Builders of small conveyors and positioning axes need a servo gear motor that drives a machine shaft directly. It starts, stops and reverses all day beside the belt, where room along the shaft is short and water is sprayed. An inverter on a 400 V three-phase supply controls it. The inverter must read the motor's data, rotor angle and winding temperature over one data cable, which also brings 24 V.

The machine's shaft is 20 mm in diameter with a 6 mm key (DIN 6885) and projects 95 mm. The frame offers one of three supports:
- an M10 pin parallel to the shaft, 100 mm from its axis;
- a level plate 63 mm below the axis, with M8 holes 90 mm apart along the shaft, in rows 41 mm to one side of the axis and 46 mm to the other;
- an upright plate 66 mm from the axis, with M8 holes 90 mm apart, in rows 41 mm below the axis and 24 mm above it.

The cables end in an M23 × 1 power plug and a sealed, shielded RJ45 plug. The machine holds its own load at standstill.

The maker is a drives firm with machining, gear cutting, winding, painting and assembly. It buys castings of all kinds, forgings, sintered and moulded parts, profiles, sheet work, springs, heat treatment, circuit boards and catalogue parts.

| Target | Limit |
|---|---|
| Yearly volume | 4,000 |
| Output, duty S3 60% | 18 Nm at 280 rpm or more |
| Peak output torque | 65 Nm or more |
| Output backlash, rotor held | 12 arcmin or less |
| Space along the shaft × across it × high, without plugs | 140 × 450 × 200 mm |
| Mass | 10 kg or less |
| Gear bearing life at rated load | 15,000 h or more |
| Swing of the power cable's exit | 180° or more |
| Protection, plugs fitted | IP65 |
| Surroundings | 0 to 40 °C |
| Works cost | €450 or less |

**Design reasoning**

## From the driven shaft back to the rotor

A compact servo rotor runs well at 3,000 rpm. For 280 rpm the ratio may be at most 10.7. I settle on 9.44, which gives 318 rpm. With 4% lost in the gears, the motor must give 18 / (9.44 × 0.96) = 2.0 Nm rated and 7.2 Nm peak. I size it for 2.2 and 8 Nm, so the output gets 19.9 Nm rated and about 72 Nm peak.

The 72 Nm is the load case for everything downstream. On the machine's pin, 100 mm out, it makes 720 N.

## Turning the motor out of a 140 mm gap

| Layout | Result at the brief's limits |
|---|---|
| Planetary gearbox in line with the shaft | The motor alone takes about 160 mm; the gap is 140 mm |
| Worm gear | At 80 to 85% efficiency, 18 Nm at 280 rpm (530 W) costs 90 to 130 W of heat in the gearbox; two toothed pairs lose about 20 W |
| One bevel pair | 11 teeth need 104 on the wheel. With the shaft 63 mm above the plate, its radius is about 50 mm and its module 0.96; tooth load per face width and module is twice that of the chosen pair |
| **Helical pair, then bevel pair** | Fits; both meshes roll with little loss |

A coupling has no room, as the machine's shaft already takes 95 mm. The output is therefore a hollow shaft, 120 mm long, pushed over it. A torque arm bolts to one side of the housing, and a rubber bush in its eye takes the M10 pin. Machined feet serve the two plates.

## Sharing out 12 arcminutes

The helical pair has 15 and 38 teeth of module 1 at 28 mm centres. The spiral bevel pair has 11 and 41 teeth of module 2.25. At peak the bevel teeth carry 72 Nm / 39.8 mm = 1,800 N.

Each tooth is thinned by 0.04 mm, so each mesh has 0.08 mm of play. At the output that is 3.7 arcmin from the helical pair and 6.0 from the bevel pair, 9.6 in all. The larger share arises at the last mesh, where no later ratio divides it.

The motor's pinion could be cut on the rotor shaft. A separate pinion lets the rotor be of tough 42CrMo4 and the teeth of case-hardening steel. Its 12 mm shank is pressed in 0.03 mm tight and holds about 65 Nm at a friction of 0.1, against 8 Nm.

## No float in either gear shaft

The bevel pinion overhangs its bearings. Two 30203 taper roller bearings, back to back, hold it against tilt and thrust. The helical wheel and bevel pinion are both right-handed, so their thrusts oppose. The hollow shaft runs in two 6007 ball bearings.

Circlips and graded shims hold the bearings. The shims set the bevel contact, backlash and preload, so the housing's bores need no exact shoulders.

## Torque from a 96 mm square motor

The rotor carries eight poles inside twelve tooth coils. Over the bandage it measures 44.8 mm in a 46 mm bore, which leaves a 0.6 mm air gap. At 2.2 Nm the shear in the gap is 2.2 / (2π × 0.0224² × 0.045) = 15.5 kPa, a moderate load for a closed motor without a fan.

Cogging repeats every 15°, so the magnets sit in two rows offset by 7.5°. The front bearing locates the rotor; a wave spring preloads the rear one, which slides as the shaft grows.

The encoder sits on a taper at the rotor's end. A sheet-steel plate with four blades stops its body turning, yet gives with run-out and shaft growth.

## Two cables out, no water in

The power socket's head swivels 212°, from the rear round one side to the front. A die-cast shell beside it holds the data socket and a board, which stores the motor's data and reads the winding sensor. The encoder's signal and 24 V leads end on the same board, so one data cable can serve all; reading it with the inverter is to be tested. The casing's round joints have O-rings squeezed by 20 to 22%.

## Making 4,000 a year

At this volume and cost aim, die casting pays for its tools by saving machining. Grey iron would damp noise, but weighs 2.7 times as much at equal walls; the mass limit decides for aluminium. Gear flanks stay as hardened, without grinding, also for cost.

| Pieces | Material | Process | What it asks of the shape |
|---|---|---|---|
| Gear housing and cover, adapter, shields, encoder cover, arm, interface shell and cap | aluminium A380 | die casting; seats machined, except on the cap | even walls, draft, 0.6 mm stock on seats |
| Socket collar | zinc | die casting, nickel plate | thin wall, tabs to stake |
| Motor body | aluminium 6063-T6 | extruded, sawn, bored | one section with the tie-bolt holes |
| Hollow shaft; rotor shaft | C45; 42CrMo4 | turned, ground | lead-ins before each seat |
| Helical gears | 16MnCr5 | turned, hobbed, case-hardened | run-out for the hob |
| Bevel pair | 16MnCr5 | wheel forged, pinion from bar; teeth milled, case-hardened | gaps a cutter can enter |
| Spacers; balance rings | S235; brass C360 | turned from tube | parallel faces |
| Motor cores | M270-35A | stamped, interlocked | one repeated section |
| Winding; bandage | copper; glass cloth with resin | wound | room for the needle; plain tube |
| End caps and shaft cap; slot wedges | PBT-GF30; pultruded GRP | moulded; sawn | draft; one section |
| Slot liners, sensor pad | aramid paper | die-cut | flat outline |
| Gaskets | fibre; NBR | die-cut or laser-cut | narrow webs go to the laser |
| Torque plate | stainless 301 | laser-cut | blades wider than the sheet's thickness |
| Board; label | FR4; polyester film | etched and placed; die-cut | clear edges for the shell's grooves |

Bearings, seals, O-rings, grommets, keys, circlips, shims, screws, oil plugs, lock nut, magnets, encoder, temperature sensor, power socket and rubber bush come from catalogues.

## Building the motor and gearbox apart

1. Line, wind and wedge the stator, then shrink and pin it into the body.
2. Press one balance ring and the core on the rotor shaft, bond the magnets, press on the other ring, wind the bandage, balance.
3. Fit front bearing, rotor, seal and pinion in the drive shield. Add the body and rear shield and tighten the tie bolts.
4. Fit encoder, power socket and board; close the cap and cover.
5. Shim the bevel pinion in the housing, then press on the helical wheel and fit its lock nut.
6. Lower the bevel wheel from above and press the hollow shaft through it. Add spacer, bearings, shims, circlips and seals.
7. Close the cover, fit the adapter, and turn the motor into mesh.
8. Add the arm, the shaft cap and 0.22 litres of oil, and test-run.

## Check against the brief

| Target | Verdict |
|---|---|
| 4,000 a year | Not shown: the processes above suit it, but hours per unit must be set against the works' capacity |
| 18 Nm at 280 rpm, S3 60% | To be tested: 19.9 Nm at 318 rpm expected; winding heat at 40 °C decides |
| 65 Nm peak | To be tested: 72 Nm expected; the teeth's fatigue strength under all-day reversing must be calculated first |
| 12 arcmin | 9.6 from the tooth play, and up to 1.5 from the bevel wheel's shim steps, make 11.1; to be tested, as run-out adds to it, and so does centre distance: both need tolerances that fit the rest |
| 140 × 450 × 200 mm | Met: 132 × 407 × 179 mm, over the bolts of arm and shaft cap, data socket and power socket, arm level |
| 10 kg | To be tested: estimate 8.4 kg |
| 15,000 h | To be tested: estimate over 20,000 h for the pinion's bearings; to be confirmed by a sum at their highest preload, 0.055 mm, and one for the hollow shaft's bearings |
| 180° cable swing | Met: 212° for the bare socket; a fitted cable plug meets the data socket's shell a few degrees earlier |
| IP65 | To be tested |
| 0 to 40 °C | To be tested with the winding |
| Shaft, key, pin, plates, plugs | Met: 20 mm bore with 6 mm keyway, 120 mm long for the 95 mm shaft; bush 100 mm out; feet 63 and 66 mm from the axis, their holes 90 mm apart in rows at 41 and 46, and 41 and 24 mm; M23 × 1 and RJ45 sockets; the torque arm comes off for the upright plate |
| €450 | Not costed; die casting, the extruded body and unground flanks serve it, but only prices for parts, tools and labour can show it |

Trade-offs I accept:
- There is no brake, and the gears can be driven backwards, so an unpowered unit holds nothing.
- Flanks left as hardened may run louder than honed or lapped ones.
- Shims in 0.05 mm steps can miss the pinion's 0.03 mm preload by up to 0.025 mm. If the bearings' life falls short at the upper end, the packs need finer steps. Changing the pinion's head bearing means pressing the shaft out of the helical wheel.
- The power cable can't leave on the data socket's side.

Left bare, the hollow shaft's ends would turn in the open, 1.5 mm proud of the housing. A fixed cap of moulded PBT covers the end away from the machine. Three M6 bolts hold it, in threads like the arm's, so it takes a spanner to remove it when the unit is fixed on the machine's shaft. A 1 mm gap under the cap lets spray drain. The machine builder must guard the end that faces the machine.

design.py (build123d, millimetres) builds the pieces and their assembly, and ends with product, the parts list, where each made piece names the folder of its shop programs. Its other words: bodies: what moves as one, the first standing still; joins: how the copies of a body hold; joints: a tree, each at 0 in the pose drawn; holds_by: the pair that keeps a setting, or hand, or load; stops: copies that meet at the end of a range; couples: gears, screws, belts and cables; order: each copy with the way it comes from, and how far; show: about six seconds of the product at work; stands: false if it is held, hung or bolted down; mounted: what a wall, door or bench holds; part_of: the larger machine; in_place: wound, tied or threaded where it sits; yearly: how many are made in a year; spec: the ratings, loads, sizes and flows of such a product; harnesses: wires and cables with their ends, holds and runs, cut to length; fills: oil, gas, sand, potting or vacuum in a vessel, not drawn; tolerances: datums, sizes and fits that matter, by piece. Part 1 of 3:

FILE: design.py
"""Servo geared motor: a permanent-magnet motor on a helical-bevel gearbox with hollow shaft and torque arm."""
from functools import cache
from math import acos, asin, atan, atan2, cos, degrees, hypot, log, pi, radians, sin, sqrt, tan

from build123d import *


DRAFT, STOCK = 1, 0.6  # castings' draft and machining stock
GASKET_SHEET, GASKET, SOFT_GASKET = 0.5, 0.45, 0.4  # flat gaskets as cut, and squeezed if of fibre or of rubber
PRESS, CROWN_PRESS, SHRINK, K6 = 0.03, 0.04, 0.1, 0.01  # oversize of a pressed shaft, a gear wheel's seat, the stator and a journal
PLAY, EASY, SLIP = 0.03, 0.1, 0.02  # undersize of a spigot that centres a shaft (h6 in H7), of any other spigot and of a sliding seat
TRACK, LEAD_IN = 0.1, (0.6, 1)  # a seal's track lies so much under the bearing's bore; chamfer of a seat, wide and deep
BEARINGS = {"6007": (35, 43.6, 62, 14), "6204": (20, 28.6, 47, 14), "6202": (15, 21.4, 35, 11)}
ROLLER_BORE, ROLLER_D, ROLLER, ROLLER_CONE, ROLLER_CUP = 17, 40, 13.25, 12, 11  # taper roller bearing 30203
ROLLER_SHOULDER = 34  # least bore of what its cup bears on, to clear the cage

# Gears
CENTRES, MODULE, PINION_TEETH, WHEEL_TEETH = 28, 1, 15, 38
HELIX = degrees(acos(MODULE * (PINION_TEETH + WHEEL_TEETH) / (2 * CENTRES)))
MESH_Y, PINION_FACE, WHEEL_FACE = 7.5, 13, 11
BACKLASH, BEVEL_BACKLASH, CROWNING = 0.04, 0.04, 0.015  # off each tooth, and more at the ends of a bevel tooth
BEVEL_MODULE, BEVEL_TEETH, CROWN_TEETH, BEVEL_FACE, BEVEL_SHIFT, SPIRAL = 2.25, 11, 41, 13, 0.35, 25
CONE = BEVEL_MODULE * hypot(BEVEL_TEETH, CROWN_TEETH) / 2
PRESSURE = radians(20)

# Gear housing; y = 0 is its face toward the motor
OUT_Y, OUT_Z = 104, 63
AXIS = OUT_Z + CENTRES
TOP, RIM, BOLT_PAD, RIM_X, WIDE_X, WIDE_Y, END_Y = 122, 4.5, 8, 44.5, 51, 52, 164
SIDE, ROOM_X, ROOM_Y, FLOOR, FRONT_Y = 32.5, 29, (55, 156), 10, 15
FOOT_X, FOOT, FOOT_Y, FOOT_TOP, FOOT_HOLE_X = 52.5, 6.5, (53, 170), 101, 45
SOLE_HOLES, END_HOLES = (63, 150), (22, 87)  # for M8
BOSS_X, SPIGOT_X, SPIGOT_D, LUG_CIRCLE, LUG_D = 56, 58.5, 70, 82, 13
FEET = [(x, y) for x in (-FOOT_HOLE_X, FOOT_HOLE_X) for y in SOLE_HOLES], [(x, z) for x in (-FOOT_HOLE_X, FOOT_HOLE_X) for z in END_HOLES]
LUGS = [(LUG_CIRCLE / 2 * sin(radians(a)), LUG_CIRCLE / 2 * cos(radians(a))) for a in range(0, 360, 60)]
FLANGE_FLAT, FLANGE_D, FLANGE, STUD_CIRCLE, STUD_ANGLE, STUD = 60, 134, 7.5, 123, 64, 16
STUDS = [(STUD_CIRCLE / 2 * cos(radians(a)), STUD_CIRCLE / 2 * sin(radians(a))) for a in range(STUD_ANGLE, 360, 90)]
REGISTER_D, REGISTER, MOUTH_D = 108, 3, 102
COVER_BOLTS = [(x, y) for x in (-37, 37) for y in (15.5, 58, 108, 158)]
COVER, CROWN, PLUG_Y, SCALLOP_X, SCALLOP_R = 5.5, 10, 145, 26, 40
SEAT_D, RING, OIL_WAY, SOLE = 16, 1, (6, 22.4), 5  # the plugs' seats and sealing rings, the groove between the oil's rooms, the sole's pocket
DRAIN, LEVEL, PORT_X, PORT_DEPTH = (128, 16), (148.5, 57), 35, 10  # drain and level plug in the left wall, M10 x 1
OUT_BEARING_X, OUT_SEAL_X, OUT_HALF, OUT_BORE = 32, SPIGOT_X - 7, 60, 20  # bore: keyed hub 20 H7, DIN 6885
BORE_RELIEF, BORE_GROOVE = (20.6, 24), (21, 52, 53.1)  # its relieved middle; DIN 472 grooves for the disc that fixes or forces off the unit
HUB_D, HUB_FROM, HUB_TO, HUB_PILOT, OUT_KEY = 38, -8, 21, 7.5, (10, 8, 25)  # the bevel wheel's seat, whose end slides until the key has entered
TAIL_Y, HEAD_Y, WHEEL_BORE, WHEEL_KEY = 17, 53, 16, (5, 5, 12)  # outer faces of the bevel pinion's bearings, the helical wheel's seat
WHEEL_SEAT = 10  # oversize length of that seat; the rest slides until the key has entered
NUT_THREAD, NUT_D, NUT = 15, 25, 5  # lock nut KM2, M15 x 1
ARM, ARM_PLATE, ARM_HUB_D, ARM_CRANK, EYE_D, EYE, BUSH_D = 100, 6, 94, 3.5, 32, 28, 22
SHAFT_CAP, CAP_LUGS = (6, 2.5, 20, 6.5), LUGS[1::2]  # its bolts' seat, its wall, radius and height of the room over the shaft's end; three lugs away from the oil plugs

# Motor; z runs rearward along its axis, from the gear housing's face
ADAPTER, ADAPTER_FLANGE, NECK, PLUG_Z, OIL_SEAT = 25.5, 8, 42.5, 11, FLANGE_FLAT - 0.5
PILOT_D, PILOT = 60, 7
SHIELD, SHIELD_FLANGE, BULGE, CORNER, BOLT = 17, 14, 51, 44.5, 36
HALF, SHOULDER, HOLLOW_R, BODY = 48, 29.5, 9, 70
REAR, REAR_SQUARE, LID, LID_EAR = 51, 37, 11, 6
SHIELD_Z = GASKET + ADAPTER
BODY_Z = SHIELD_Z + SHIELD
REAR_Z = BODY_Z + BODY
LID_Z = REAR_Z + REAR
BOLTS = [(x, y) for x in (-BOLT, BOLT) for y in (-BOLT, BOLT)]
TIES = [(-20.5, 43), (43, 20.5), (20.5, -43), (-43, -20.5)]
LID_SCREWS = [(-43, 25.5), (43, -25.5)]
NOTCH, RELIEF, RELIEF_DEPTH = (17.5, 41, 7), 15, 0.8
RIB_X, RIB_STEP, FIELD = 8.5, (-14.5, 46.8), (45, 11, 0.5)  # rib along the top of the round rear; raised field on the encoder cover
JOINT_D, REAR_JOINT_D, JOINT, JOINT_WALL, REAR_JOINT_WALL, TIE_SEAT = 84, 86, 6, 3.2, 2.6, 6
STATOR_Z, STACK, STATOR_BORE, SLOTS, TOOTH, SLOT_FLOOR, LINER = 61, 45, 46, 12, 6.5, 37.2, 0.25
OVERHANG, END_TURN, STAR_RING, PAD, SENSOR = 3, 5.5, 2, (10, 14), (4, 8, 2)
END_CAP_D, SEPARATOR = 78, 0.6
CORE_BORE, CORE_D, MAGNET, POLES, BANDAGE, BALANCE_D, BALANCE = 22, 38, 3, 8, 0.4, 42, 4
BALANCE_BORE = CORE_BORE - PRESS  # H6; tighter than the core on the same seat, as brass grows more when hot
NOSE_Z, NOSE_D, SHANK_D, SHANK, FRONT_BEARING, REAR_BEARING = 3, 19, 12, 20, 3, 17
STATOR_PIN = (3, 8)  # it locks the stator against turning
WALL_Z, WALL, POST_Z, PLATE, SPRING = 30.5, 3, 38, 0.4, 2.5
POST_X, ENCODER_Y, EARTH, WINDOWS = 28, 15, (0, 30), [(-18, 26), (12, 27)]  # windows for the earth wire and the sensor's lead
POSTS, ENCODER_SCREWS = [(-POST_X, 0), (POST_X, 0)], [(0, -ENCODER_Y), (0, ENCODER_Y)]
TAPER_Z, TAPER, TAPER_D = 37, 10, 9  # encoder seat, 1:10
PLUG_AT, SWIVEL, PLUG_HEIGHT, PLUG_REACH, PLUG_HOLES = (-3, 13), 13, 28, 41, 19.8  # M23 angled receptacle
PLUG_SCREWS = [(PLUG_AT[0] + i * PLUG_HOLES / 2, PLUG_AT[1] + j * PLUG_HOLES / 2) for i in (-1, 1) for j in (-1, 1)]
DECK, DECK_X, LEDGE, REAR_DRAFT = 41.5, (13.5, 41), 33.3, 0.6
SHELL_W, SHELL_H, SHELL, SHELL_WALL, CAP, CAP_BUMP = DECK_X[1] - DECK_X[0], 36.5, 52, 2.5, 2.5, 9
SHELL_X, SHELL_Z, DECK_FROM = sum(DECK_X) / 2, REAR + LID - SHELL, DECK_X[0] - 0.5
TOE_SCREW, SHELL_SCREW, TOE, TOE_DRAFT = (25, 3.8), (17.5, 39), (13, 9.5, 3), 0.6  # one screw from above through the shell's toe, one from the encoder's room
LEAD_HOLE, LEAD_D, GROMMET = (24.5, 38.5), 8, 20  # from the encoder's room into the shell
SHELL_FLOOR, BOARD_Y, BOARD_W, CAP_SCREWS = 7, 13, 22, [(-11, 19.5), (11, 19.5)]
COLLAR_W, COLLAR_H, COLLAR, COLLAR_Y, LATCH_Z = 21.5, 23, 12, 22, (3, 7.5)
LABEL, LABEL_Z = (40, 25, 0.2), 77

# Holes, grooves and keyways
CLEAR = {3: 3.4, 4: 4.5, 5: 5.5, 6: 6.6, 8: 9}
LUG_HOLE, MOTOR_HOLE, OIL_HOLE = (5, 16, 6, 12), (5, 16, 6, 13), (9, 16.5, 10, 10.5)  # drill and its depth, thread and its depth
TIE_HOLE, LID_HOLE, TAIL_HOLE = (4.2, 33, 5, 31), (3.3, 11, 4, 8.5), (3.3, 14, 4, 11)
PLUG_HOLE, SHELL_HOLE, CAP_HOLE = (2.5, 6.8, 3, 6), (2.5, 7.5, 3, 6.5), (2.05, 8, 2.5, 6.5)
TIE_SINK, TIE_NECK, PORT_D, PORT, PORT_FLOOR = 9.5, 18, 16, 11.5, 39
OUT_GROOVE, PINION_GROOVE, SHIELD_GROOVE = (65, 2.15, 2), (42.5, 1.85, 1.75), (49.5, 1.85, 1.75)  # circlips: the groove's diameter and width, the clip's thickness
JOINT_GROOVE, PILOT_GROOVE = (1.15, 1.5, 3.5), (1.55, -4.8, -2.2)  # O-rings: depth, from, to
BORE_KEYWAY, CROWN_KEYWAY, WHEEL_KEYWAY = (6, OUT_BORE / 2 + 2.8), (OUT_KEY[0], HUB_D / 2 + 3.3), (WHEEL_KEY[0], WHEEL_BORE / 2 + 2.3)  # DIN 6885
OUT_KEYSEAT, WHEEL_KEYSEAT = 5, 3
# Shims are packs graded in steps of 0.05: they hold each circlip against its groove's far flank, set the bevel pair and preload its bearings
SHIM, SHIELD_SHIM = 1, 0.3
OUT_FLANK = OUT_BEARING_X + BEARINGS["6007"][3] + SHIM + OUT_GROOVE[2]
HEAD_FLANK, TAIL_FLANK = HEAD_Y - ROLLER - SHIM - PINION_GROOVE[2], TAIL_Y + ROLLER + SHIM + PINION_GROOVE[2]
PINION_GROOVES, PINION_BORE_END = (TAIL_FLANK - PINION_GROOVE[1], HEAD_FLANK), ROOM_Y[0] + 2

FLIP = Rot(0, 180, 0)
UP = (Align.CENTER, Align.CENTER, Align.MIN)
DOWN = (Align.CENTER, Align.CENTER, Align.MAX)


def turned(profile):
    """A round body about Z from its (radius, z) outline."""
    with BuildPart() as body:
        with BuildSketch(Plane.XZ):
            Polygon(*profile, align=None)
        revolve(axis=Axis.Z)
    return body.part


def tube(bore, outside, z0, z1):
    return turned([(bore / 2, z0), (outside / 2, z0), (outside / 2, z1), (bore / 2, z1)])


def mouth(d, z, way):
    """The chamfered mouth of a bore that runs from z that way, as (radius, z) points."""
    return [(d / 2 + LEAD_IN[0], z), (d / 2, z + way * LEAD_IN[1])]


def outline(*corners):
    """A face from corners (x, y) or (x, y, radius)."""
    with BuildSketch() as shape:
        Polygon(*[c[:2] for c in corners], align=None)
        for x, y, r in (c for c in corners if len(c) == 3):
            fillet(shape.vertices().sort_by_distance((x, y, 0))[0], r)
    return shape.sketch if shape.face().normal_at().Z > 0 else Sketch([-shape.face()])


def oblong(x0, y0, x1, y1, r):
    return outline((x0, y0, r), (x1, y0, r), (x1, y1, r), (x0, y1, r))


def around(quarter):
    """Corners of one quadrant, mirrored into all four."""
    return [(x * i, y * j, r) for i, j in ((1, 1), (-1, 1), (-1, -1), (1, -1)) for x, y, r in quarter[::i * j]]


def both_sides(half):
    """Corners on one side of X, and their mirror image."""
    return [*half, *[(x, -y, *r) for x, y, *r in reversed(half)]]


def top_of(height):
    """A plane on top of a motor piece, whose x and y are the piece's x and -z."""
    return Plane((0, height, 0), x_dir=(1, 0, 0), z_dir=(0, 1, 0))


def on_top(places):
    return [(x, -z) for x, z in places]


def drafted(plane, shape, depth, angle=DRAFT, both=False):
    """The shape extruded from the plane, narrowing by its draft; a negative depth goes the other way."""
    with BuildPart() as body:
        extrude(shape, abs(depth), dir=(0, 0, 1))
        if angle:
            draft([f for f in body.faces() if abs(f.normal_at().Z) < 0.5], Plane.XY, angle)
        if both or depth < 0:
            mirror(about=Plane.XY, mode=Mode.ADD if both else Mode.REPLACE)
    return plane.location * body.part


def drill(plane, places, d, depth, tap=None, thread=None):
    """Drills into the plane, down to the drill's point; a thread is drawn plain at its major diameter."""
    steps = [(tap / 2, 0), (tap / 2, -thread), (d / 2, -thread)] if tap else [(d / 2, 0)]
    with Locations(plane), Locations(*places):
        add(turned([(0, 0), *steps, (d / 2, -depth), (0, -depth - 0.3 * d)]), mode=Mode.SUBTRACT)


def pin(d, depth):
    """A die's tapered pin, from just above z = 0 downward."""
    return turned([(0, 1), (d / 2, 1), (d / 2 - (depth + 1) * tan(radians(DRAFT)), -depth), (0, -depth)])


def keyseat(plane, key, depth):
    with Locations(plane):
        add(drafted(Plane.XY, key_outline(key), -depth, 0), mode=Mode.SUBTRACT)


def cut_keyway(width, reach):
    add(drafted(Plane.XY.offset(-100), outline((0, -width / 2), (reach, -width / 2), (reach, width / 2), (0, width / 2)), 200, 0), mode=Mode.SUBTRACT)


def key_outline(key):
    with BuildSketch() as shape:
        SlotOverall(key[2], key[0])
    return shape.sketch


# ---------------------------------------------------------------- gear housing and what closes it

def cover_outline():
    right = [(WIDE_X, FLANGE + 1, 2), (WIDE_X, WIDE_Y - 5, 6), (RIM_X, WIDE_Y, 3), (RIM_X, END_Y, 5)]
    return right + [(-x, y, r) for x, y, r in reversed(right)]


def flange_outline():
    with BuildSketch() as shape:
        Circle(FLANGE_D / 2)
        Rectangle(2 * FLANGE_FLAT, 2 * FLANGE_FLAT, mode=Mode.INTERSECT)
    return shape.sketch


FACE = Plane.XZ.shift_origin((0, 0, AXIS))
SIDE_PORTS = [Pos(-PORT_X, y, z) * Rot(0, -90, 0) for y, z in (DRAIN, LEVEL)]


def flange_side():
    """All that lies on the motor's side of the flange's drafted back."""
    return drafted(Plane.YZ, oblong(-100, -100, FLANGE + 0.5, 300, 1), 130, both=True)


@cache
def housing_cores():
    """The rooms of the casting, by the way that each core draws out."""
    line, high = Plane.XZ.shift_origin((0, 0, OUT_Z)), Plane.XY.offset(TOP + 3)
    with BuildPart() as top:
        add(drafted(high, oblong(-ROOM_X, ROOM_Y[0], ROOM_X, ROOM_Y[1], 5), FLOOR - TOP - 3))
        fillet(top.edges().group_by(Axis.Z)[0], 2)
        with BuildPart():  # over the pinion's bearings
            add(drafted(high, oblong(-ROOM_X + 0.3, FRONT_Y + 5, ROOM_X - 0.3, ROOM_Y[0] + 12, 5), OUT_Z + 17 - TOP - 3))
            with Locations(line):
                Cylinder(24.5, 200, mode=Mode.SUBTRACT)
    with BuildPart() as front:
        with BuildSketch(mode=Mode.PRIVATE) as pocket:
            add(oblong(-ROOM_X, -60, ROOM_X, TOP - 4 - AXIS, 3))
            Circle(MOUTH_D / 2, mode=Mode.INTERSECT)
        add(drafted(FACE.offset(STOCK), pocket.sketch, -FRONT_Y - STOCK, 2))
        add(FACE.location * turned([(0, REGISTER + 1), (MOUTH_D / 2 + 0.4, REGISTER + 1), (MOUTH_D / 2 + 0.1, -2), (MOUTH_D / 2 - 1, -3), (0, -3)]))
        add(drafted(FACE.offset(-FRONT_Y), oblong(-20, 0, 20, 20, 4), -7, 3))
        add(line.location * turned([(0, -FRONT_Y), (19.7, -FRONT_Y), (19.1, -ROOM_Y[0] - 3), (0, -ROOM_Y[0] - 3)]))
        add(drafted(line.offset(-FRONT_Y), oblong(-OIL_WAY[0] / 2, -OIL_WAY[1], OIL_WAY[0] / 2, -10, 1.5), FRONT_Y - ROOM_Y[0] - 3, 0.6))
    end = drafted(Plane.XZ.offset(-FOOT_Y[1] - STOCK), oblong(-ROOM_X, 5, ROOM_X, FOOT_TOP - 4, 3), FOOT_Y[1] + STOCK - ROOM_Y[1] - 3.5, 3)
    sole = drafted(Plane.XY.offset(-STOCK), oblong(-ROOM_X - 1, ROOM_Y[0] + 2, ROOM_X + 1, ROOM_Y[1] + 1, 3), SOLE + 0.3, 3)
    return {"+Z": top.part, "-Y": front.part, "+Y": end, "-Z": sole}


@cache
def cast_gear_housing():
    seat, side = BEARINGS["6007"][2] / 2, Plane.YZ.shift_origin((0, OUT_Y, OUT_Z))
    with BuildPart() as casting:
        add(drafted(Plane.YZ, outline((2, AXIS - 56), (FRONT_Y + 5, AXIS - 56, 3), (FRONT_Y + 5, OUT_Z + 12, 3), (ROOM_Y[0] - 3, OUT_Z + 12, 3), (ROOM_Y[0] - 3, 2, 2),
                                      (FOOT_Y[1] - 4, 2), (FOOT_Y[1] - 4, FOOT_TOP - 1), (ROOM_Y[1] + 5, FOOT_TOP - 1), (ROOM_Y[1] + 5, TOP - 1), (2, TOP - 1)), SIDE, both=True))
        add(FACE.location * tube(MOUTH_D + 9, 200, -FRONT_Y - 6, 0), mode=Mode.SUBTRACT)
        with Locations(Plane.XZ.shift_origin((0, 0, OUT_Z)).offset(-FRONT_Y)):
            Cylinder(25, ROOM_Y[0] - FRONT_Y, align=DOWN)
        with BuildPart():  # rim under the cover, thicker at each bolt
            add(drafted(Plane.YZ, oblong(0, TOP - RIM - 0.6, END_Y + 0.3, TOP + 1.3, 1.2), WIDE_X + 1, both=True))
            with Locations(*{(0, y, TOP) for _, y in COVER_BOLTS}):
                add(drafted(Plane.YZ, oblong(-6, -BOLT_PAD - 0.6, 6, -1, 2), RIM_X - 1, both=True))
            extrude(Plane.XY.offset(TOP) * outline((WIDE_X, 2), *cover_outline()[1:-1], (-WIDE_X, 2)), 15, both=True, mode=Mode.INTERSECT)
        with BuildPart():  # feet
            y0, y1 = FOOT_Y
            add(drafted(Plane.YZ, outline((y0 - 1, -5), (y1 + 5, -5), (y1 + 5, FOOT_TOP + 1), (y1 - FOOT - 0.8, FOOT_TOP + 1, 2),
                                          (y1 - FOOT - 0.8, FOOT + 0.8, 1), (y0 - 1, FOOT + 0.8, 2)), FOOT_X, both=True))
            with Locations((0, y1 + STOCK, -STOCK)):
                Box(200, 200, 200, align=(Align.CENTER, Align.MAX, Align.MIN), mode=Mode.INTERSECT)
        with BuildSketch(mode=Mode.PRIVATE) as boss:
            Circle(SPIGOT_D / 2 + 2.2)
            with Locations(*LUGS):
                Circle(LUG_D / 2 + 0.6)
            fillet(boss.vertices(), 1.5)
        add(drafted(side, boss.sketch, BOSS_X + STOCK, both=True))
        with Locations(side, side.reverse()):
            add(turned([(0, BOSS_X), (SPIGOT_D / 2 + STOCK, BOSS_X), (SPIGOT_D / 2 + 0.4, SPIGOT_X + STOCK), (0, SPIGOT_X + STOCK)]))
            add(turned([(0, 25), (seat - 0.8, 25), (seat - 0.3, SPIGOT_X + 1), (0, SPIGOT_X + 1)]), mode=Mode.SUBTRACT)
            with Locations(*[(x, y, BOSS_X) for x, y in LUGS]):
                add(pin(4.9, 22), mode=Mode.SUBTRACT)
        for (y, z), low in ((DRAIN, 12), (LEVEL, 9)):  # pads for the drain and the level plug
            add(drafted(Plane.YZ.offset(1 - SIDE), oblong(y - 9, z - low, y + 9, z + 9, 8), SIDE - 1 - PORT_X - STOCK, 3))
            add(Pos(-PORT_X, y, z) * Rot(0, -90, 0) * pin(8, PORT_DEPTH - 1), mode=Mode.SUBTRACT)
        with BuildPart():  # flange and register for the adapter
            add(drafted(FACE.offset(-FLANGE - 1), flange_outline(), FLANGE + 1 + STOCK))
            add(flange_side(), mode=Mode.INTERSECT)
            add(FACE.location * turned([(0, 0), (REGISTER_D / 2 + STOCK, 0), (REGISTER_D / 2 + 0.4, REGISTER + STOCK), (0, REGISTER + STOCK)]))
        add(list(housing_cores().values()), mode=Mode.SUBTRACT)
    return casting.part


def make_gear_housing():
    seat, rim, spigot = BEARINGS["6007"][2], (REGISTER_D - PLAY) / 2, (SPIGOT_D - EASY) / 2
    with BuildPart() as housing:
        add(cast_gear_housing())
        Box(200, 400, 5, align=DOWN, mode=Mode.SUBTRACT)  # sole
        with Locations((0, FOOT_Y[1], 0)):
            Box(200, 5, 300, align=(Align.CENTER, Align.MIN, Align.CENTER), mode=Mode.SUBTRACT)  # end foot
        with Locations((0, FLANGE + 0.6, TOP)):
            Box(200, 200, 5, align=(Align.CENTER, Align.MIN, Align.MIN), mode=Mode.SUBTRACT)  # cover face
        with Locations(FACE):
            add(turned([(rim, 0), (80, 0), (80, 5), (40, 5), (40, REGISTER), (rim, REGISTER)]), mode=Mode.SUBTRACT)
        with Locations(Plane.XZ.shift_origin((0, 0, OUT_Z))):  # seat of the bevel pinion's bearings
            add(turned([(0, -FRONT_Y), *mouth(ROLLER_D, -FRONT_Y, -1), (ROLLER_D / 2, 2 - PINION_BORE_END), (ROLLER_D / 2 + 2, -PINION_BORE_END), (0, -PINION_BORE_END)]), mode=Mode.SUBTRACT)
            add([tube(0, PINION_GROOVE[0], -y - PINION_GROOVE[1], -y) for y in PINION_GROOVES], mode=Mode.SUBTRACT)
        for way in (1, -1):
            side = Plane((0, OUT_Y, OUT_Z), x_dir=(0, way, 0), z_dir=(way, 0, 0))
            with Locations(side):
                add(turned([(0, 0), (seat / 2, 0), *mouth(seat, SPIGOT_X, -1)[::-1], (spigot, SPIGOT_X), (spigot, BOSS_X), (51, BOSS_X), (51, 62), (0, 62)]), mode=Mode.SUBTRACT)
                add(tube(0, OUT_GROOVE[0], OUT_FLANK - OUT_GROOVE[1], OUT_FLANK), mode=Mode.SUBTRACT)
            drill(side.offset(BOSS_X), LUGS, *LUG_HOLE)
        drill(Plane.XY.offset(TOP), COVER_BOLTS, 6, BOLT_PAD + 0.4)
        drill(FACE, STUDS, 6, FLANGE + 0.5)
        drill(Plane.XY.offset(FOOT + 1), FEET[0], CLEAR[8], FOOT + 1)
        drill(Plane.XZ.offset(FOOT + 1 - FOOT_Y[1]), FEET[1], CLEAR[8], FOOT + 1)
        with Locations(*SIDE_PORTS):
            add([tube(0, SEAT_D, 0, 2), tube(0, 10, -PORT_DEPTH, 0)], mode=Mode.SUBTRACT)
    return housing.part


def crown(inset, drop):
    """The cover's raised middle: low near the motor, high over the bevel wheel."""
    low, foot = COVER + 2 - drop, COVER - 1 - drop - inset
    with BuildPart() as body:
        extrude(Plane.YZ * outline((13 + 3 * inset, foot), (END_Y - 0.6 - 2 * inset, foot), (END_Y - 2 - 2 * inset, CROWN - drop, 2), (71 + inset, CROWN - drop, 10),
                                   (60 + inset, low, 10), (17 + 3 * inset, low, 2)), 40, both=True)
        extrude(Plane.XZ * outline((-29.5 + inset / 2, foot), (29.5 - inset / 2, foot), (24.5 - inset, CROWN - drop + 0.01, 4), (-24.5 + inset, CROWN - drop + 0.01, 4)), 200, both=True, mode=Mode.INTERSECT)
    return body.part


@cache
def cast_gear_cover():
    with BuildPart() as casting:
        add(drafted(Plane.XY.offset(-STOCK), outline(*cover_outline()), COVER + STOCK, 2))
        fillet(casting.edges().group_by(Axis.Z)[-1], 1.5)
        add(crown(0, 0))
        with Locations(*[(x / abs(x) * (SCALLOP_X + SCALLOP_R), y, COVER) for x, y in COVER_BOLTS if y > WIDE_Y]):  # the crown gives way to each bolt
            add(turned([(0, 0), (SCALLOP_R, 0), (SCALLOP_R + 2, 6), (0, 6)]), mode=Mode.SUBTRACT)
        add(crown(3, 3.5), mode=Mode.SUBTRACT)
        with Locations((0, PLUG_Y, 0)):
            add(turned([(0, 2.5), (7.5, 2.5), (8, CROWN - 1), (7.8, CROWN), (7.7, CROWN + STOCK), (0, CROWN + STOCK)]))
    return casting.part


def make_gear_cover():
    with BuildPart() as cover:
        add(cast_gear_cover())
        Box(200, 400, 5, align=DOWN, mode=Mode.SUBTRACT)
        drill(Plane.XY.offset(COVER), COVER_BOLTS, CLEAR[6], COVER)
        add(Pos(0, PLUG_Y) * tube(0, SEAT_D, CROWN, CROWN + 1), mode=Mode.SUBTRACT)
        drill(Plane.XY.offset(CROWN), [(0, PLUG_Y)], 10, CROWN - 1)  # filler, M10 x 1
    return cover.part


COVER_WINDOW = [(-ROOM_X, FRONT_Y + 5, 6), (ROOM_X, FRONT_Y + 5, 6), (ROOM_X, ROOM_Y[1], 6), (-ROOM_X, ROOM_Y[1], 6)]


def make_cover_gasket():
    with BuildPart() as gasket:
        with BuildSketch():
            add(outline(*cover_outline()))
            add(outline(*COVER_WINDOW), mode=Mode.SUBTRACT)
            with Locations(*COVER_BOLTS):
                Circle(3, mode=Mode.SUBTRACT)
        extrude(amount=GASKET_SHEET)
    return gasket.part


def make_adapter_gasket():
    with BuildPart() as gasket:
        with BuildSketch():
            add(flange_outline())
            Circle(REGISTER_D / 2 + 0.2, mode=Mode.SUBTRACT)
            with Locations(*STUDS):
                Circle(3.2, mode=Mode.SUBTRACT)
        extrude(amount=GASKET_SHEET)
    return gasket.part


def motor_flange(grow=0):
    """A square with bulging sides."""
    c, b = CORNER + grow, BULGE + grow
    with BuildSketch() as shape:
        with BuildLine():
            for x, y in ((1, 0), (0, 1), (-1, 0), (0, -1)):
                ThreePointArc((c * (x + y), c * (y - x)), (b * x, b * y), (c * (x - y), c * (y + x)))
        make_face()
        fillet(shape.vertices(), 6)
    return shape.sketch


@cache
def adapter_cores():
    """The room toward the gears, and the cored holes toward the motor."""
    with BuildPart() as front:
        add(turned([(0, -STOCK), (REGISTER_D / 2 - 0.4, -STOCK), (REGISTER_D / 2 - STOCK, REGISTER - STOCK), (MOUTH_D / 2 + 1, REGISTER - STOCK), (MOUTH_D / 2, 5), (0, 5)]))
        a, b = NECK - 4, BOLT - 6
        quarter = [(a, b, 2), (b, b, 5), (b, a, 2)]
        add(drafted(Plane.XY.offset(4), outline(*around(quarter)), ADAPTER - PILOT - 4, 3))
        add(drafted(Plane.XY.offset(4), oblong(-12.5, 30, 12.5, NECK + 3, 3), ADAPTER - PILOT - 4.5, 3))
    with BuildPart() as rear:
        add(turned([(0, ADAPTER - PILOT), (PILOT_D / 2 - 0.7, ADAPTER - PILOT), (PILOT_D / 2 - 0.4, ADAPTER + 1), (0, ADAPTER + 1)]))
        with Locations(*[(x, y, ADAPTER) for x, y in BOLTS]):
            add(pin(4.6, 16))
    return {"-Z": front.part, "+Z": rear.part}


@cache
def cast_adapter():
    r = FLANGE_D / 2
    with BuildPart() as casting:
        add(turned([(0, -STOCK), (r, -STOCK), (r, 4), (r - 3.5, 11), (0, 11)]))
        add(drafted(Plane.XZ, oblong(-FLANGE_FLAT - 0.3, -5, FLANGE_FLAT + 0.3, ADAPTER_FLANGE + 0.8, 1.5), FLANGE_FLAT, 0.5, both=True), mode=Mode.INTERSECT)
        extrude(Plane.XY.offset(5) * outline((NECK + 0.8, 0), (NECK, NECK, 7), (-NECK, NECK, 7), (-NECK - 0.8, 0), (-NECK, -NECK, 7), (NECK, -NECK, 7)), ADAPTER - 6)
        with BuildPart():  # seat for the motor
            extrude(Plane.XY.offset(ADAPTER - 5) * motor_flange(0.3), 5 + STOCK)
            add(drafted(Plane.XZ, oblong(-60, ADAPTER - 3.4, 60, ADAPTER + 5, 1.5), 60, both=True), mode=Mode.INTERSECT)
        add(drafted(Plane.XZ.offset(-NECK + 1), oblong(-16, 6, 16, ADAPTER - 1, 1), -8.5, 3))
        with Locations(top_of(0).shift_origin((0, 0, PLUG_Z))):
            add(turned([(0, 49), (11.5, 49), (11.5, 50.3), (10.4, 51.5), (10, FLANGE_FLAT + 0.3), (0, FLANGE_FLAT + 0.3)]))
            add(turned([(0, NECK), (3.7, NECK), (4.1, 62), (0, 62)]), mode=Mode.SUBTRACT)
        add(list(adapter_cores().values()), mode=Mode.SUBTRACT)
    return casting.part


def make_adapter():
    with BuildPart() as adapter:
        add(cast_adapter())
        add(turned([(0, -2), (80, -2), (80, 0), (REGISTER_D / 2, 0), (REGISTER_D / 2, REGISTER), (PILOT_D / 2, REGISTER), (PILOT_D / 2, ADAPTER - 1),
                    (PILOT_D / 2 + 0.4, ADAPTER), (80, ADAPTER), (80, ADAPTER + 2), (0, ADAPTER + 2)]), mode=Mode.SUBTRACT)
        with Locations(*[(x, y, ADAPTER_FLANGE) for x, y in STUDS]):
            Cylinder(6, 3, align=UP, mode=Mode.SUBTRACT)
        drill(Plane.XY.offset(ADAPTER_FLANGE), STUDS, CLEAR[6], ADAPTER_FLANGE)
        drill(Plane.XY.offset(ADAPTER), BOLTS, *MOTOR_HOLE)
        with Locations(top_of(OIL_SEAT)), Locations(*on_top([(0, PLUG_Z)])):
            Cylinder(SEAT_D / 2, 2, align=UP, mode=Mode.SUBTRACT)
        drill(top_of(OIL_SEAT), on_top([(0, PLUG_Z)]), *OIL_HOLE)  # oil plug, M10 x 1
    return adapter.part


def arm_parting(rise):
    """The arm's cranked inner face, raised by rise, as (along, out) points."""
    return [(-ARM, rise), (50, rise), (ARM - EYE_D / 2 - 1, rise - ARM_CRANK), (2 * ARM, rise - ARM_CRANK)]


@cache
def cast_torque_arm():
    a, b = ARM_HUB_D / 2, EYE_D / 2
    s = (a - b) / ARM
    c = sqrt(1 - s * s)
    with BuildPart() as casting:
        with BuildSketch(mode=Mode.PRIVATE) as plan:
            with BuildLine():
                ThreePointArc((a * s, a * c), (-a, 0), (a * s, -a * c))
                Line((a * s, -a * c), (ARM + b * s, -b * c))
                ThreePointArc((ARM + b * s, -b * c), (ARM + b, 0), (ARM + b * s, b * c))
                Line((ARM + b * s, b * c), (a * s, a * c))
            make_face()
        add(drafted(Plane.XY.offset(-ARM_CRANK - 1), plan.sketch, 12, 2))
        extrude(Plane.XZ * outline(*arm_parting(-0.3), *reversed(arm_parting(ARM_PLATE))), 60, both=True, mode=Mode.INTERSECT)
        add(turned([(0, -1), (SPIGOT_D / 2 - STOCK, -1), (SPIGOT_D / 2 - 0.3, 7), (0, 7)]), mode=Mode.SUBTRACT)
        with Locations((ARM, 0, ARM_PLATE - ARM_CRANK)):
            add(turned([(0, -EYE), (b - 0.9, -EYE), (b - 0.2, -ARM_PLATE), (0, -ARM_PLATE)]))
            add(turned([(0, -EYE - 1), (BUSH_D / 2 - 0.3, -EYE - 1), (BUSH_D / 2 - 0.8, -ARM_PLATE - 0.3), (BUSH_D / 2 - 0.4, 1), (0, 1)]), mode=Mode.SUBTRACT)
    return casting.part


def make_torque_arm():
    with BuildPart() as arm:
        add(cast_torque_arm())
        add(turned([(0, -1), (49, -1), (49, 0), (SPIGOT_D / 2, 0), (SPIGOT_D / 2, 7), (0, 7)]), mode=Mode.SUBTRACT)
        drill(Plane.XY.offset(ARM_PLATE), LUGS, CLEAR[6], ARM_PLATE)
        drill(Plane.XY.offset(ARM_PLATE), [(ARM, 0)], BUSH_D, EYE + 5)
    return arm.part


def make_shaft_cap():
    """The fixed guard over the hollow shaft's free end. It stands on three legs, so that water drains all round."""
    seat, wall, r, high = SHAFT_CAP
    floor = seat - wall
    with BuildPart() as cap:
        with BuildSketch(mode=Mode.PRIVATE) as plan:
            Circle(SPIGOT_D / 2 + 2)
            with Locations(*CAP_LUGS):
                Circle(LUG_D / 2)
            fillet(plan.vertices(), 1.5)
        add(drafted(Plane.XY.offset(floor), plan.sketch, wall))
        add(turned([(0, floor + 1), (r + wall + 0.1, floor + 1), (r + wall, high + wall - 1), (r + wall - 1, high + wall), (0, high + wall)]))
        with Locations(*CAP_LUGS):
            add(turned([(0, 0), (5.6, 0), (5.7, floor + 1), (0, floor + 1)]))
        add(turned([(0, floor - 1), (r + 0.1, floor - 1), (r, high), (0, high)]), mode=Mode.SUBTRACT)
        with Locations(*[(x, y, seat) for x, y in CAP_LUGS]):
            add(pin(6.8, seat), mode=Mode.SUBTRACT)
    return cap.part


# ---------------------------------------------------------------- gears and shafts

def pitch_radius(teeth):
    return MODULE * teeth / cos(radians(HELIX)) / 2


def helical(teeth, width, hand):
    """Involute teeth about z = 0, where one of them points along +X."""
    r, alpha = pitch_radius(teeth), atan(tan(PRESSURE) / cos(radians(HELIX)))
    base, tip, root = r * cos(alpha), r + MODULE, r - 1.25 * MODULE
    involute = lambda at: tan(acos(min(base / at, 1))) - acos(min(base / at, 1))
    half = lambda at: pi / (2 * teeth) - BACKLASH / (2 * r) + involute(r) - involute(at)
    twist = hand * width * tan(radians(HELIX)) / r
    radii = [root + 0.2 + (tip - root - 0.2) * k / 5 for k in range(6)]
    with BuildSketch(Plane.XY.offset(-width / 2)) as section:
        with BuildLine():
            for k in range(teeth):
                at = lambda radius, angle: (radius * cos(angle + 2 * pi * k / teeth - twist / 2), radius * sin(angle + 2 * pi * k / teeth - twist / 2))
                Spline(*[at(x, -half(x)) for x in radii])
                ThreePointArc(at(tip, -half(tip)), at(tip, 0), at(tip, half(tip)))
                Spline(*[at(x, half(x)) for x in radii])
                ThreePointArc(at(radii[0], half(radii[0])), at(root, pi / teeth), at(radii[0], 2 * pi / teeth - half(radii[0])))
        make_face()
    return Solid.extrude_linear_with_rotation(section.sketch.face(), (0, 0, -width / 2), (0, 0, width), degrees(twist))


SHANK_Z = MESH_Y + NOSE_Z
PINION_SHANK = [(6.5, PINION_FACE / 2), (6.5, SHANK_Z), ((SHANK_D + PRESS) / 2, SHANK_Z), ((SHANK_D + PRESS) / 2, SHANK_Z + SHANK - 1.5), (SHANK_D / 2 - 0.5, SHANK_Z + SHANK)]


def make_plug_in_pinion():
    """Its shank carries the torque by its press fit alone."""
    with BuildPart() as pinion:
        add(helical(PINION_TEETH, PINION_FACE, -1))
        add(turned([(0, PINION_FACE / 2), *PINION_SHANK, (0, SHANK_Z + SHANK)]))
    return pinion.part


WHEEL_HUB_D, WHEEL_HUB = 28, TAIL_Y - MESH_Y  # the hub bears on the bearing's cone
WHEEL_HUB_SIDE = [(WHEEL_HUB_D / 2, -WHEEL_HUB), (WHEEL_HUB_D / 2, -1.5 - WHEEL_FACE / 2), (WHEEL_HUB_D / 2 + 1.5, -WHEEL_FACE / 2)]


def make_helical_wheel():
    """Right-handed like the bevel pinion on its shaft, so that their thrusts oppose."""
    with BuildPart() as wheel:
        add(helical(WHEEL_TEETH, WHEEL_FACE, 1))
        add(turned([(0, -WHEEL_HUB), *WHEEL_HUB_SIDE, (0, -WHEEL_FACE / 2)]))
        add(turned([(0, -WHEEL_HUB), *mouth(WHEEL_BORE, -WHEEL_HUB, 1), (WHEEL_BORE / 2, WHEEL_FACE), (0, WHEEL_FACE)]), mode=Mode.SUBTRACT)
        cut_keyway(*WHEEL_KEYWAY)
    return wheel.part


def on_cone(teeth, distance, height):
    """(radius, z) of a point so far from the apex along the pitch cone, and so high over it at the heel."""
    delta, up = asin(BEVEL_MODULE * teeth / 2 / CONE), height * distance / CONE
    return distance * sin(delta) + up * cos(delta), distance * cos(delta) - up * sin(delta)


def bevel_gaps(teeth, shift, hand):
    """The gaps of a spiral bevel gear whose apex is the origin: spherical involutes, round at the root."""
    r = BEVEL_MODULE * teeth / 2
    delta = asin(r / CONE)
    base = asin(sin(delta) * cos(PRESSURE))
    involute = lambda a: acos(cos(max(a, base)) / cos(base)) / sin(base) - acos(tan(base) / tan(max(a, base)))
    relief = lambda distance: BEVEL_BACKLASH / 2 + CROWNING * (2 * (CONE - distance) / BEVEL_FACE - 1) ** 2
    half = lambda a, distance: (pi / 2 - 2 * shift * tan(PRESSURE)) / teeth + relief(distance) / r - involute(delta) + involute(a)
    lead = lambda distance: hand * tan(radians(SPIRAL)) * log(distance / (CONE - BEVEL_FACE / 2)) / sin(delta)
    cone = lambda modules: delta + atan((modules + shift) * BEVEL_MODULE / CONE)

    def point(distance, a, turn):
        extra = 0
        for _ in range(4):  # onto the plane of the section
            reach = distance / (sin(a) * sin(delta) * cos(turn + extra) + cos(a) * cos(delta))
            extra = lead(reach) - lead(distance)
        reach = distance / (sin(a) * sin(delta) * cos(turn + extra) + cos(a) * cos(delta))
        turn += extra + lead(distance)
        return reach * sin(a) * cos(turn), reach * sin(a) * sin(turn), reach * cos(a)

    flank, sections = [cone(-0.95 + 0.35 * k) for k in range(7)], []
    for k in range(5):
        distance = CONE + 1.5 - (BEVEL_FACE + 3) * k / 4
        left, right = ([point(distance, a, side * half(a, distance)) for a in flank] for side in (-1, 1))
        sections.append(Wire([Edge.make_spline([Vector(p) for p in left]), Edge.make_three_point_arc(left[-1], point(distance, flank[-1], 0), right[-1]), Edge.make_spline([Vector(p) for p in right[::-1]]),
                              Edge.make_three_point_arc(right[0], point(distance, cone(-1.25), 0), left[0])]))
    gap = Solid.make_loft(sections)
    return [gap.rotate(Axis.Z, 360 * k / teeth) for k in range(teeth)]


def bevel_rim(teeth, shift):
    """Toe root, toe tip, heel tip and heel root of a bevel blank."""
    tip, root = (1 + shift) * BEVEL_MODULE, (shift - 1.5) * BEVEL_MODULE
    return [on_cone(teeth, d, h) for d, h in ((CONE - BEVEL_FACE, root), (CONE - BEVEL_FACE, tip), (CONE, tip), (CONE, root))]


HEAD_Z, JOURNAL_Z, NUT_Z = OUT_Y - HEAD_Y, OUT_Y - TAIL_Y, OUT_Y - MESH_Y + WHEEL_FACE / 2
PINION_RIM, CROWN_RIM = bevel_rim(BEVEL_TEETH, BEVEL_SHIFT), bevel_rim(CROWN_TEETH, -BEVEL_SHIFT)
JOURNAL_R, SEAT_R, SLIP_R = (ROLLER_BORE + K6) / 2, (WHEEL_BORE + CROWN_PRESS) / 2, (WHEEL_BORE - SLIP) / 2
SEAT_END, PINION_END = JOURNAL_Z + WHEEL_SEAT, NUT_Z + NUT + 1
THREAD_RELIEF = (NUT_THREAD - 1.6, NUT_Z - 1.5, NUT_Z + 0.5)
PINION_SHAFT = [(11.5, HEAD_Z - 1), (11.5, HEAD_Z), (JOURNAL_R, HEAD_Z), (JOURNAL_R, JOURNAL_Z - 1), (SEAT_R, JOURNAL_Z - 0.2), (SEAT_R, SEAT_END), (SLIP_R, SEAT_END + 0.5),
                (SLIP_R, THREAD_RELIEF[1]), (NUT_THREAD / 2, THREAD_RELIEF[1]), (NUT_THREAD / 2, PINION_END - 0.8), (NUT_THREAD / 2 - 0.8, PINION_END)]
WHEEL_KEY_Z = JOURNAL_Z + WHEEL_KEY[2] / 2 + 0.3


def make_bevel_pinion():
    with BuildPart() as pinion:
        add(turned([(0, PINION_RIM[1][1]), *PINION_RIM[1:], *PINION_SHAFT, (0, PINION_END)]))
        add(tube(THREAD_RELIEF[0], 20, *THREAD_RELIEF[1:]), mode=Mode.SUBTRACT)
        keyseat(Plane((WHEEL_BORE / 2 + 1, 0, WHEEL_KEY_Z), x_dir=(0, 0, 1), z_dir=(1, 0, 0)), WHEEL_KEY, WHEEL_KEYSEAT + 1)
        add(bevel_gaps(BEVEL_TEETH, BEVEL_SHIFT, 1), mode=Mode.SUBTRACT)
    return pinion.part


CROWN_HUB_R = 26
CROWN_BLANK = [(HUB_D / 2, HUB_FROM + 0.5), (HUB_D / 2 + 0.5, HUB_FROM), (CROWN_HUB_R, HUB_FROM), (CROWN_HUB_R + 2, CROWN_RIM[0][1]), *CROWN_RIM,
               (CROWN_RIM[3][0], HUB_TO - 1), (CROWN_RIM[3][0] - 1, HUB_TO), (HUB_D / 2, HUB_TO)]


def make_bevel_wheel():
    with BuildPart() as wheel:
        add(turned(CROWN_BLANK))
        cut_keyway(*CROWN_KEYWAY)
        add(bevel_gaps(CROWN_TEETH, -BEVEL_SHIFT, -1), mode=Mode.SUBTRACT)
    return wheel.part


OUT_R, OUT_TRACK_R = (BEARINGS["6007"][0] + K6) / 2, (BEARINGS["6007"][0] - TRACK) / 2
HUB_R, PILOT_R, OUT_STEP = (HUB_D + CROWN_PRESS) / 2, (HUB_D - CROWN_PRESS) / 2, OUT_BEARING_X + BEARINGS["6007"][3] + 1
OUT_END = [(OUT_TRACK_R - 0.6, OUT_HALF), (OUT_TRACK_R, OUT_HALF - 1.5), (OUT_TRACK_R, OUT_STEP), (OUT_R, OUT_STEP - 1)]
OUT_COLLAR_SIDE = [*[(r, -z) for r, z in OUT_END], (OUT_R, -OUT_BEARING_X), (21, -OUT_BEARING_X)]
OUT_WHEEL_SIDE = [*OUT_END, (OUT_R, HUB_TO - 0.2), (PILOT_R, HUB_TO - 1.5), (PILOT_R, HUB_TO - HUB_PILOT), (HUB_R, HUB_TO - HUB_PILOT - 1), (HUB_R, HUB_FROM), (21, HUB_FROM)]
OUT_INSIDE = [*mouth(OUT_BORE, OUT_HALF, -1), (OUT_BORE / 2, BORE_RELIEF[1]), (BORE_RELIEF[0] / 2, BORE_RELIEF[1] - 1.5)]
OUT_KEY_Z = HUB_TO - 1 - OUT_KEY[2] / 2


def make_output_shaft():
    d, near, far = BORE_GROOVE
    with BuildPart() as shaft:
        add(turned([*OUT_COLLAR_SIDE, *OUT_WHEEL_SIDE[::-1], *OUT_INSIDE, *[(r, -z) for r, z in OUT_INSIDE[::-1]]]))
        add([tube(0, d, near, far), tube(0, d, -far, -near)], mode=Mode.SUBTRACT)
        cut_keyway(*BORE_KEYWAY)
        keyseat(Plane((-HUB_D / 2 - 1, 0, OUT_KEY_Z), x_dir=(0, 0, 1), z_dir=(-1, 0, 0)), OUT_KEY, OUT_KEYSEAT + 1)
    return shaft.part


OUT_SPACER = (35.1, 42, OUT_BEARING_X - HUB_TO)
PINION_SPACER = (ROLLER_BORE + 0.1, 23, HEAD_Y - TAIL_Y - 2 * ROLLER_CONE)


def make_output_spacer():
    return tube(*OUT_SPACER[:2], 0, OUT_SPACER[2])


def make_pinion_spacer():
    return tube(*PINION_SPACER[:2], 0, PINION_SPACER[2])


# ---------------------------------------------------------------- motor casing

def motor_section(grow=0):
    """Corners of the square section with its four hollows."""
    h, s = HALF + grow, SHOULDER + grow
    return around([(h, s, 2), (s, s, HOLLOW_R), (s, h, 2)])


def hollow(depth):
    """Corners of one of the section's hollows, sunk by depth."""
    s = SHOULDER - depth
    return [(s, s, HOLLOW_R + depth), (60, s), (60, 60), (s, 60)]


def with_deck(section, grow=0):
    """The section with the deck for the interface shell at its upper right corner."""
    x, y = DECK_X[0] - 1.5 + grow, DECK + 0.5 + grow
    with BuildSketch() as shape:
        add([section, outline((20, 36 - grow), (DECK_X[1] - 0.2 + grow, 36 - grow, 1.5), (DECK_X[1] - 0.2 + grow, y, 1), (20, y))])
        add(outline((x, y), (35, y), (35, 60), (x, 60)), mode=Mode.SUBTRACT)
    return shape.sketch


def round_section(grow=0):
    """The rear's outline: round, with two screw ears and a stepped rib on top."""
    (x, y), top = RIB_STEP, HALF - 0.15 + grow
    with BuildSketch() as shape:
        Circle(HALF - 0.2 + grow)
        add(outline((x, 40), (x, y + grow), (-RIB_X - 0.5, y + 0.3 + grow), (-RIB_X, top), (RIB_X, top), (RIB_X, 40)))
        with Locations(*LID_SCREWS):
            RectangleRounded(14, 11, 2)
        add(outline(*motor_section(grow - 0.1)), mode=Mode.INTERSECT)
    return with_deck(shape.sketch)


def joint_ring(z, way, d=JOINT_D, play=PLAY):
    """What the lathe takes off a shield's face at z: it leaves a spigot with an O-ring groove."""
    r, (deep, low, high) = (d - play) / 2, JOINT_GROOVE
    return turned([(x, z + way * h) for x, h in [(r, 0), (70, 0), (70, JOINT + 2), (30, JOINT + 2), (30, JOINT), (r - 0.3, JOINT), (r, JOINT - 0.6),
                                                 (r, high), (r - deep, high), (r - deep, low), (r, low)]])


def register(z, way, d=JOINT_D):
    """The bore that takes such a spigot, with a lead-in for its O-ring."""
    return [(d / 2 + 0.4, z), (d / 2, z + way), (d / 2, z + way * (JOINT + 0.5))]


def raw_ring(z, way, d=JOINT_D):
    return turned([(0, z), (d / 2 + STOCK, z), (d / 2 + 0.4, z + way * (JOINT + STOCK)), (0, z + way * (JOINT + STOCK))])


JOINT_BORE = JOINT_D - 2 * JOINT_WALL
FRONT_CLIP = FRONT_BEARING + BEARINGS["6204"][3]
FRONT_FLANK = FRONT_CLIP + SHIELD_SHIM + SHIELD_GROOVE[2]
SEAL_SEAT = [*mouth(35, -PILOT, 1), (17.5, 0), (15.5, 0), (15.5, FRONT_BEARING / 2)]  # the seal is pressed against a shoulder
FRONT_SEAT = [*mouth(47, SHIELD + JOINT, -1), (23.5, FRONT_BEARING), (20.5, FRONT_BEARING), (20.5, FRONT_BEARING / 2)]


@cache
def shield_core():
    """What the die cores out of the drive shield's front."""
    with BuildPart() as core:
        add(turned([(PILOT_D / 2 + 1.2, -1), (41.5, -1), (41.2, 10.3), (PILOT_D / 2 + 1.7, 10.3)]))
        with PolarLocations(0, 4):
            add(drafted(Plane.XY.offset(-1), outline((-13.5, 34), (26, 30), (28, 36, 3), (27, 45.5, 3), (-13.5, 46.5, 3)), 10, 3))
            add(Pos(-29.4, 41.3) * FLIP * pin(5.6, 10))
        with Locations(*[Pos(x, y) * FLIP for x, y in TIES]):
            add([pin(9, TIE_SEAT - STOCK), pin(5, SHIELD + 1)])
        with Locations(*[Pos(x, y) * FLIP for x, y in BOLTS]):
            add(pin(6, SHIELD_FLANGE))
        add(turned([(0, -PILOT - 1), (17.1, -PILOT - 1), (16.9, -STOCK), (15.1, -STOCK), (15, 2), (0, 2)]))
    return core.part


@cache
def cast_drive_shield():
    end = SHIELD + JOINT + STOCK
    with BuildPart() as casting:
        add(drafted(Plane.XY.offset(-STOCK), motor_flange(), SHIELD_FLANGE + STOCK, 1.5))
        fillet(casting.edges().group_by(Axis.Z)[-1], 1)
        add(drafted(Plane.XY.offset(SHIELD_FLANGE - 1), outline(*motor_section(0.05)), SHIELD - SHIELD_FLANGE + 1 + STOCK))
        add(raw_ring(SHIELD, 1))
        add(turned([(0, 0), (PILOT_D / 2 + STOCK, 0), (PILOT_D / 2 + 0.4, -PILOT - STOCK), (0, -PILOT - STOCK)]))
        add(turned([(28.5, end), (28.9, 14.5), (30, 13.5), (JOINT_BORE / 2 - 1.4, 13.5), (JOINT_BORE / 2 - 0.4, 14.5), (JOINT_BORE / 2, end)]), mode=Mode.SUBTRACT)
        add(turned([(0, 2), (19.9, 2), (20, FRONT_BEARING + STOCK), (22.7, FRONT_BEARING + STOCK), (23.2, end), (0, end)]), mode=Mode.SUBTRACT)
        add(turned([(21.5, -PILOT - 1), (24.5, -PILOT - 1), (24.2, -2), (21.8, -2)]), mode=Mode.SUBTRACT)
        add(shield_core(), mode=Mode.SUBTRACT)
    return casting.part


def make_drive_shield():
    r = (PILOT_D - PLAY) / 2
    with BuildPart() as shield:
        add(cast_drive_shield())
        add(turned([(r, 0), (70, 0), (70, -PILOT - 2), (10, -PILOT - 2), (10, -PILOT), (r - 0.4, -PILOT), (r, -PILOT + 1)]), mode=Mode.SUBTRACT)
        add(tube(2 * (r - PILOT_GROOVE[0]), PILOT_D + 1, *PILOT_GROOVE[1:]), mode=Mode.SUBTRACT)
        add(joint_ring(SHIELD, 1), mode=Mode.SUBTRACT)
        add(turned([(0, -PILOT), *SEAL_SEAT, *FRONT_SEAT[::-1], (31, SHIELD + JOINT), (31, SHIELD + JOINT + 2), (0, SHIELD + JOINT + 2)]), mode=Mode.SUBTRACT)
        add(tube(0, SHIELD_GROOVE[0], FRONT_FLANK - SHIELD_GROOVE[1], FRONT_FLANK), mode=Mode.SUBTRACT)
        drill(Plane.XY.offset(SHIELD_FLANGE), BOLTS, CLEAR[6], SHIELD_FLANGE)
        drill(Plane.XY.offset(SHIELD), TIES, CLEAR[5], SHIELD)
        with Locations(*TIES):
            Cylinder(TIE_SINK / 2, TIE_SEAT, align=UP, mode=Mode.SUBTRACT)
    return shield.part


BODY_BORE = 82  # as extruded
BODY_BORES = [*register(BODY, -1, REAR_JOINT_D), (JOINT_D / 2, BODY - JOINT - 0.5), (JOINT_D / 2, STATOR_Z - BODY_Z)], register(0, 1)


def body_section():
    with BuildSketch() as section:
        add(outline(*motor_section()))
        Circle(BODY_BORE / 2, mode=Mode.SUBTRACT)
        with Locations(*TIES):
            Circle(CLEAR[5] / 2, mode=Mode.SUBTRACT)
    return section.sketch

def make_motor_body():
    with BuildPart() as body:
        extrude(body_section(), BODY)
        add([turned([(0, bore[0][1]), *bore, (0, bore[-1][1])]) for bore in BODY_BORES], mode=Mode.SUBTRACT)
        drill(top_of(HALF), on_top([(0, LABEL_Z - BODY_Z)]), STATOR_PIN[0], STATOR_PIN[1])  # under the label
        with PolarLocations(0, 4):
            add(drafted(Plane.XY, outline(*hollow(RELIEF_DEPTH)), RELIEF, 0), mode=Mode.SUBTRACT)
            add(drafted(Plane.XY, outline((-NOTCH[0], NOTCH[1], 2.5), (-NOTCH[0], 55), (-35, 55), (-35, NOTCH[1])), NOTCH[2], 0), mode=Mode.SUBTRACT)
    return body.part


@cache
def rear_cores():
    """The room toward the winding with the pins that core the corners, and the encoder's room."""
    r, hub, back = REAR_JOINT_D / 2 - REAR_JOINT_WALL, REAR_BEARING, WALL_Z + WALL
    ledge = outline((13.5, LEDGE, 1), (26, LEDGE), (26, 45), (12, 45))
    with BuildPart() as front:
        add(turned([(0, -JOINT - 1), (r + 0.3, -JOINT - 1), (r, WALL_Z), (23.5, WALL_Z), (22.5, WALL_Z - 1), (22, hub - STOCK), (17.1, hub - STOCK),
                    (16.7, WALL_Z - STOCK), (10, WALL_Z - STOCK), (9.8, back), (0, back)]))
        add(drafted(Plane.XY.offset(WALL_Z + 1), oblong(-20, PORT_FLOOR, 20, 50, 1), -WALL_Z - 1, REAR_DRAFT), mode=Mode.SUBTRACT)  # under the connector's screws
        with Locations(*WINDOWS):
            add(turned([(0, WALL_Z - 1), (LEAD_D / 2 - 0.3, WALL_Z - 1), (LEAD_D / 2 - 0.5, back), (0, back)]))
        with Locations(*[Pos(x, y) * FLIP for x, y in TIES]):
            add([pin(6.4, TIE_NECK), pin(4.6, TIE_HOLE[1]) - pin(9, TIE_NECK - 1)])
        with Locations(*[Pos(x, y) * FLIP for x, y in ((-42.3, 21), (-21, -42.3), (42.3, -21))]):
            add(pin(7, REAR_SQUARE - 2))
    with BuildPart() as rear:
        add(turned([(0, back), (JOINT_D / 2 - 0.7, back), (JOINT_D / 2 - 0.4, REAR + 1), (0, REAR + 1)]))
        add(drafted(Plane.XY.offset(back - 1), ledge, REAR - JOINT - back - 0.5, REAR_DRAFT), mode=Mode.SUBTRACT)
        with Locations(*POSTS, EARTH):
            add(turned([(0, back - 1), (4.5, back - 1), (4.2, POST_Z + STOCK), (0, POST_Z + STOCK)]), mode=Mode.SUBTRACT)
        with Locations(*[(x, y, REAR) for x, y in LID_SCREWS]):
            add(pin(3, 11))
    return front.part, rear.part
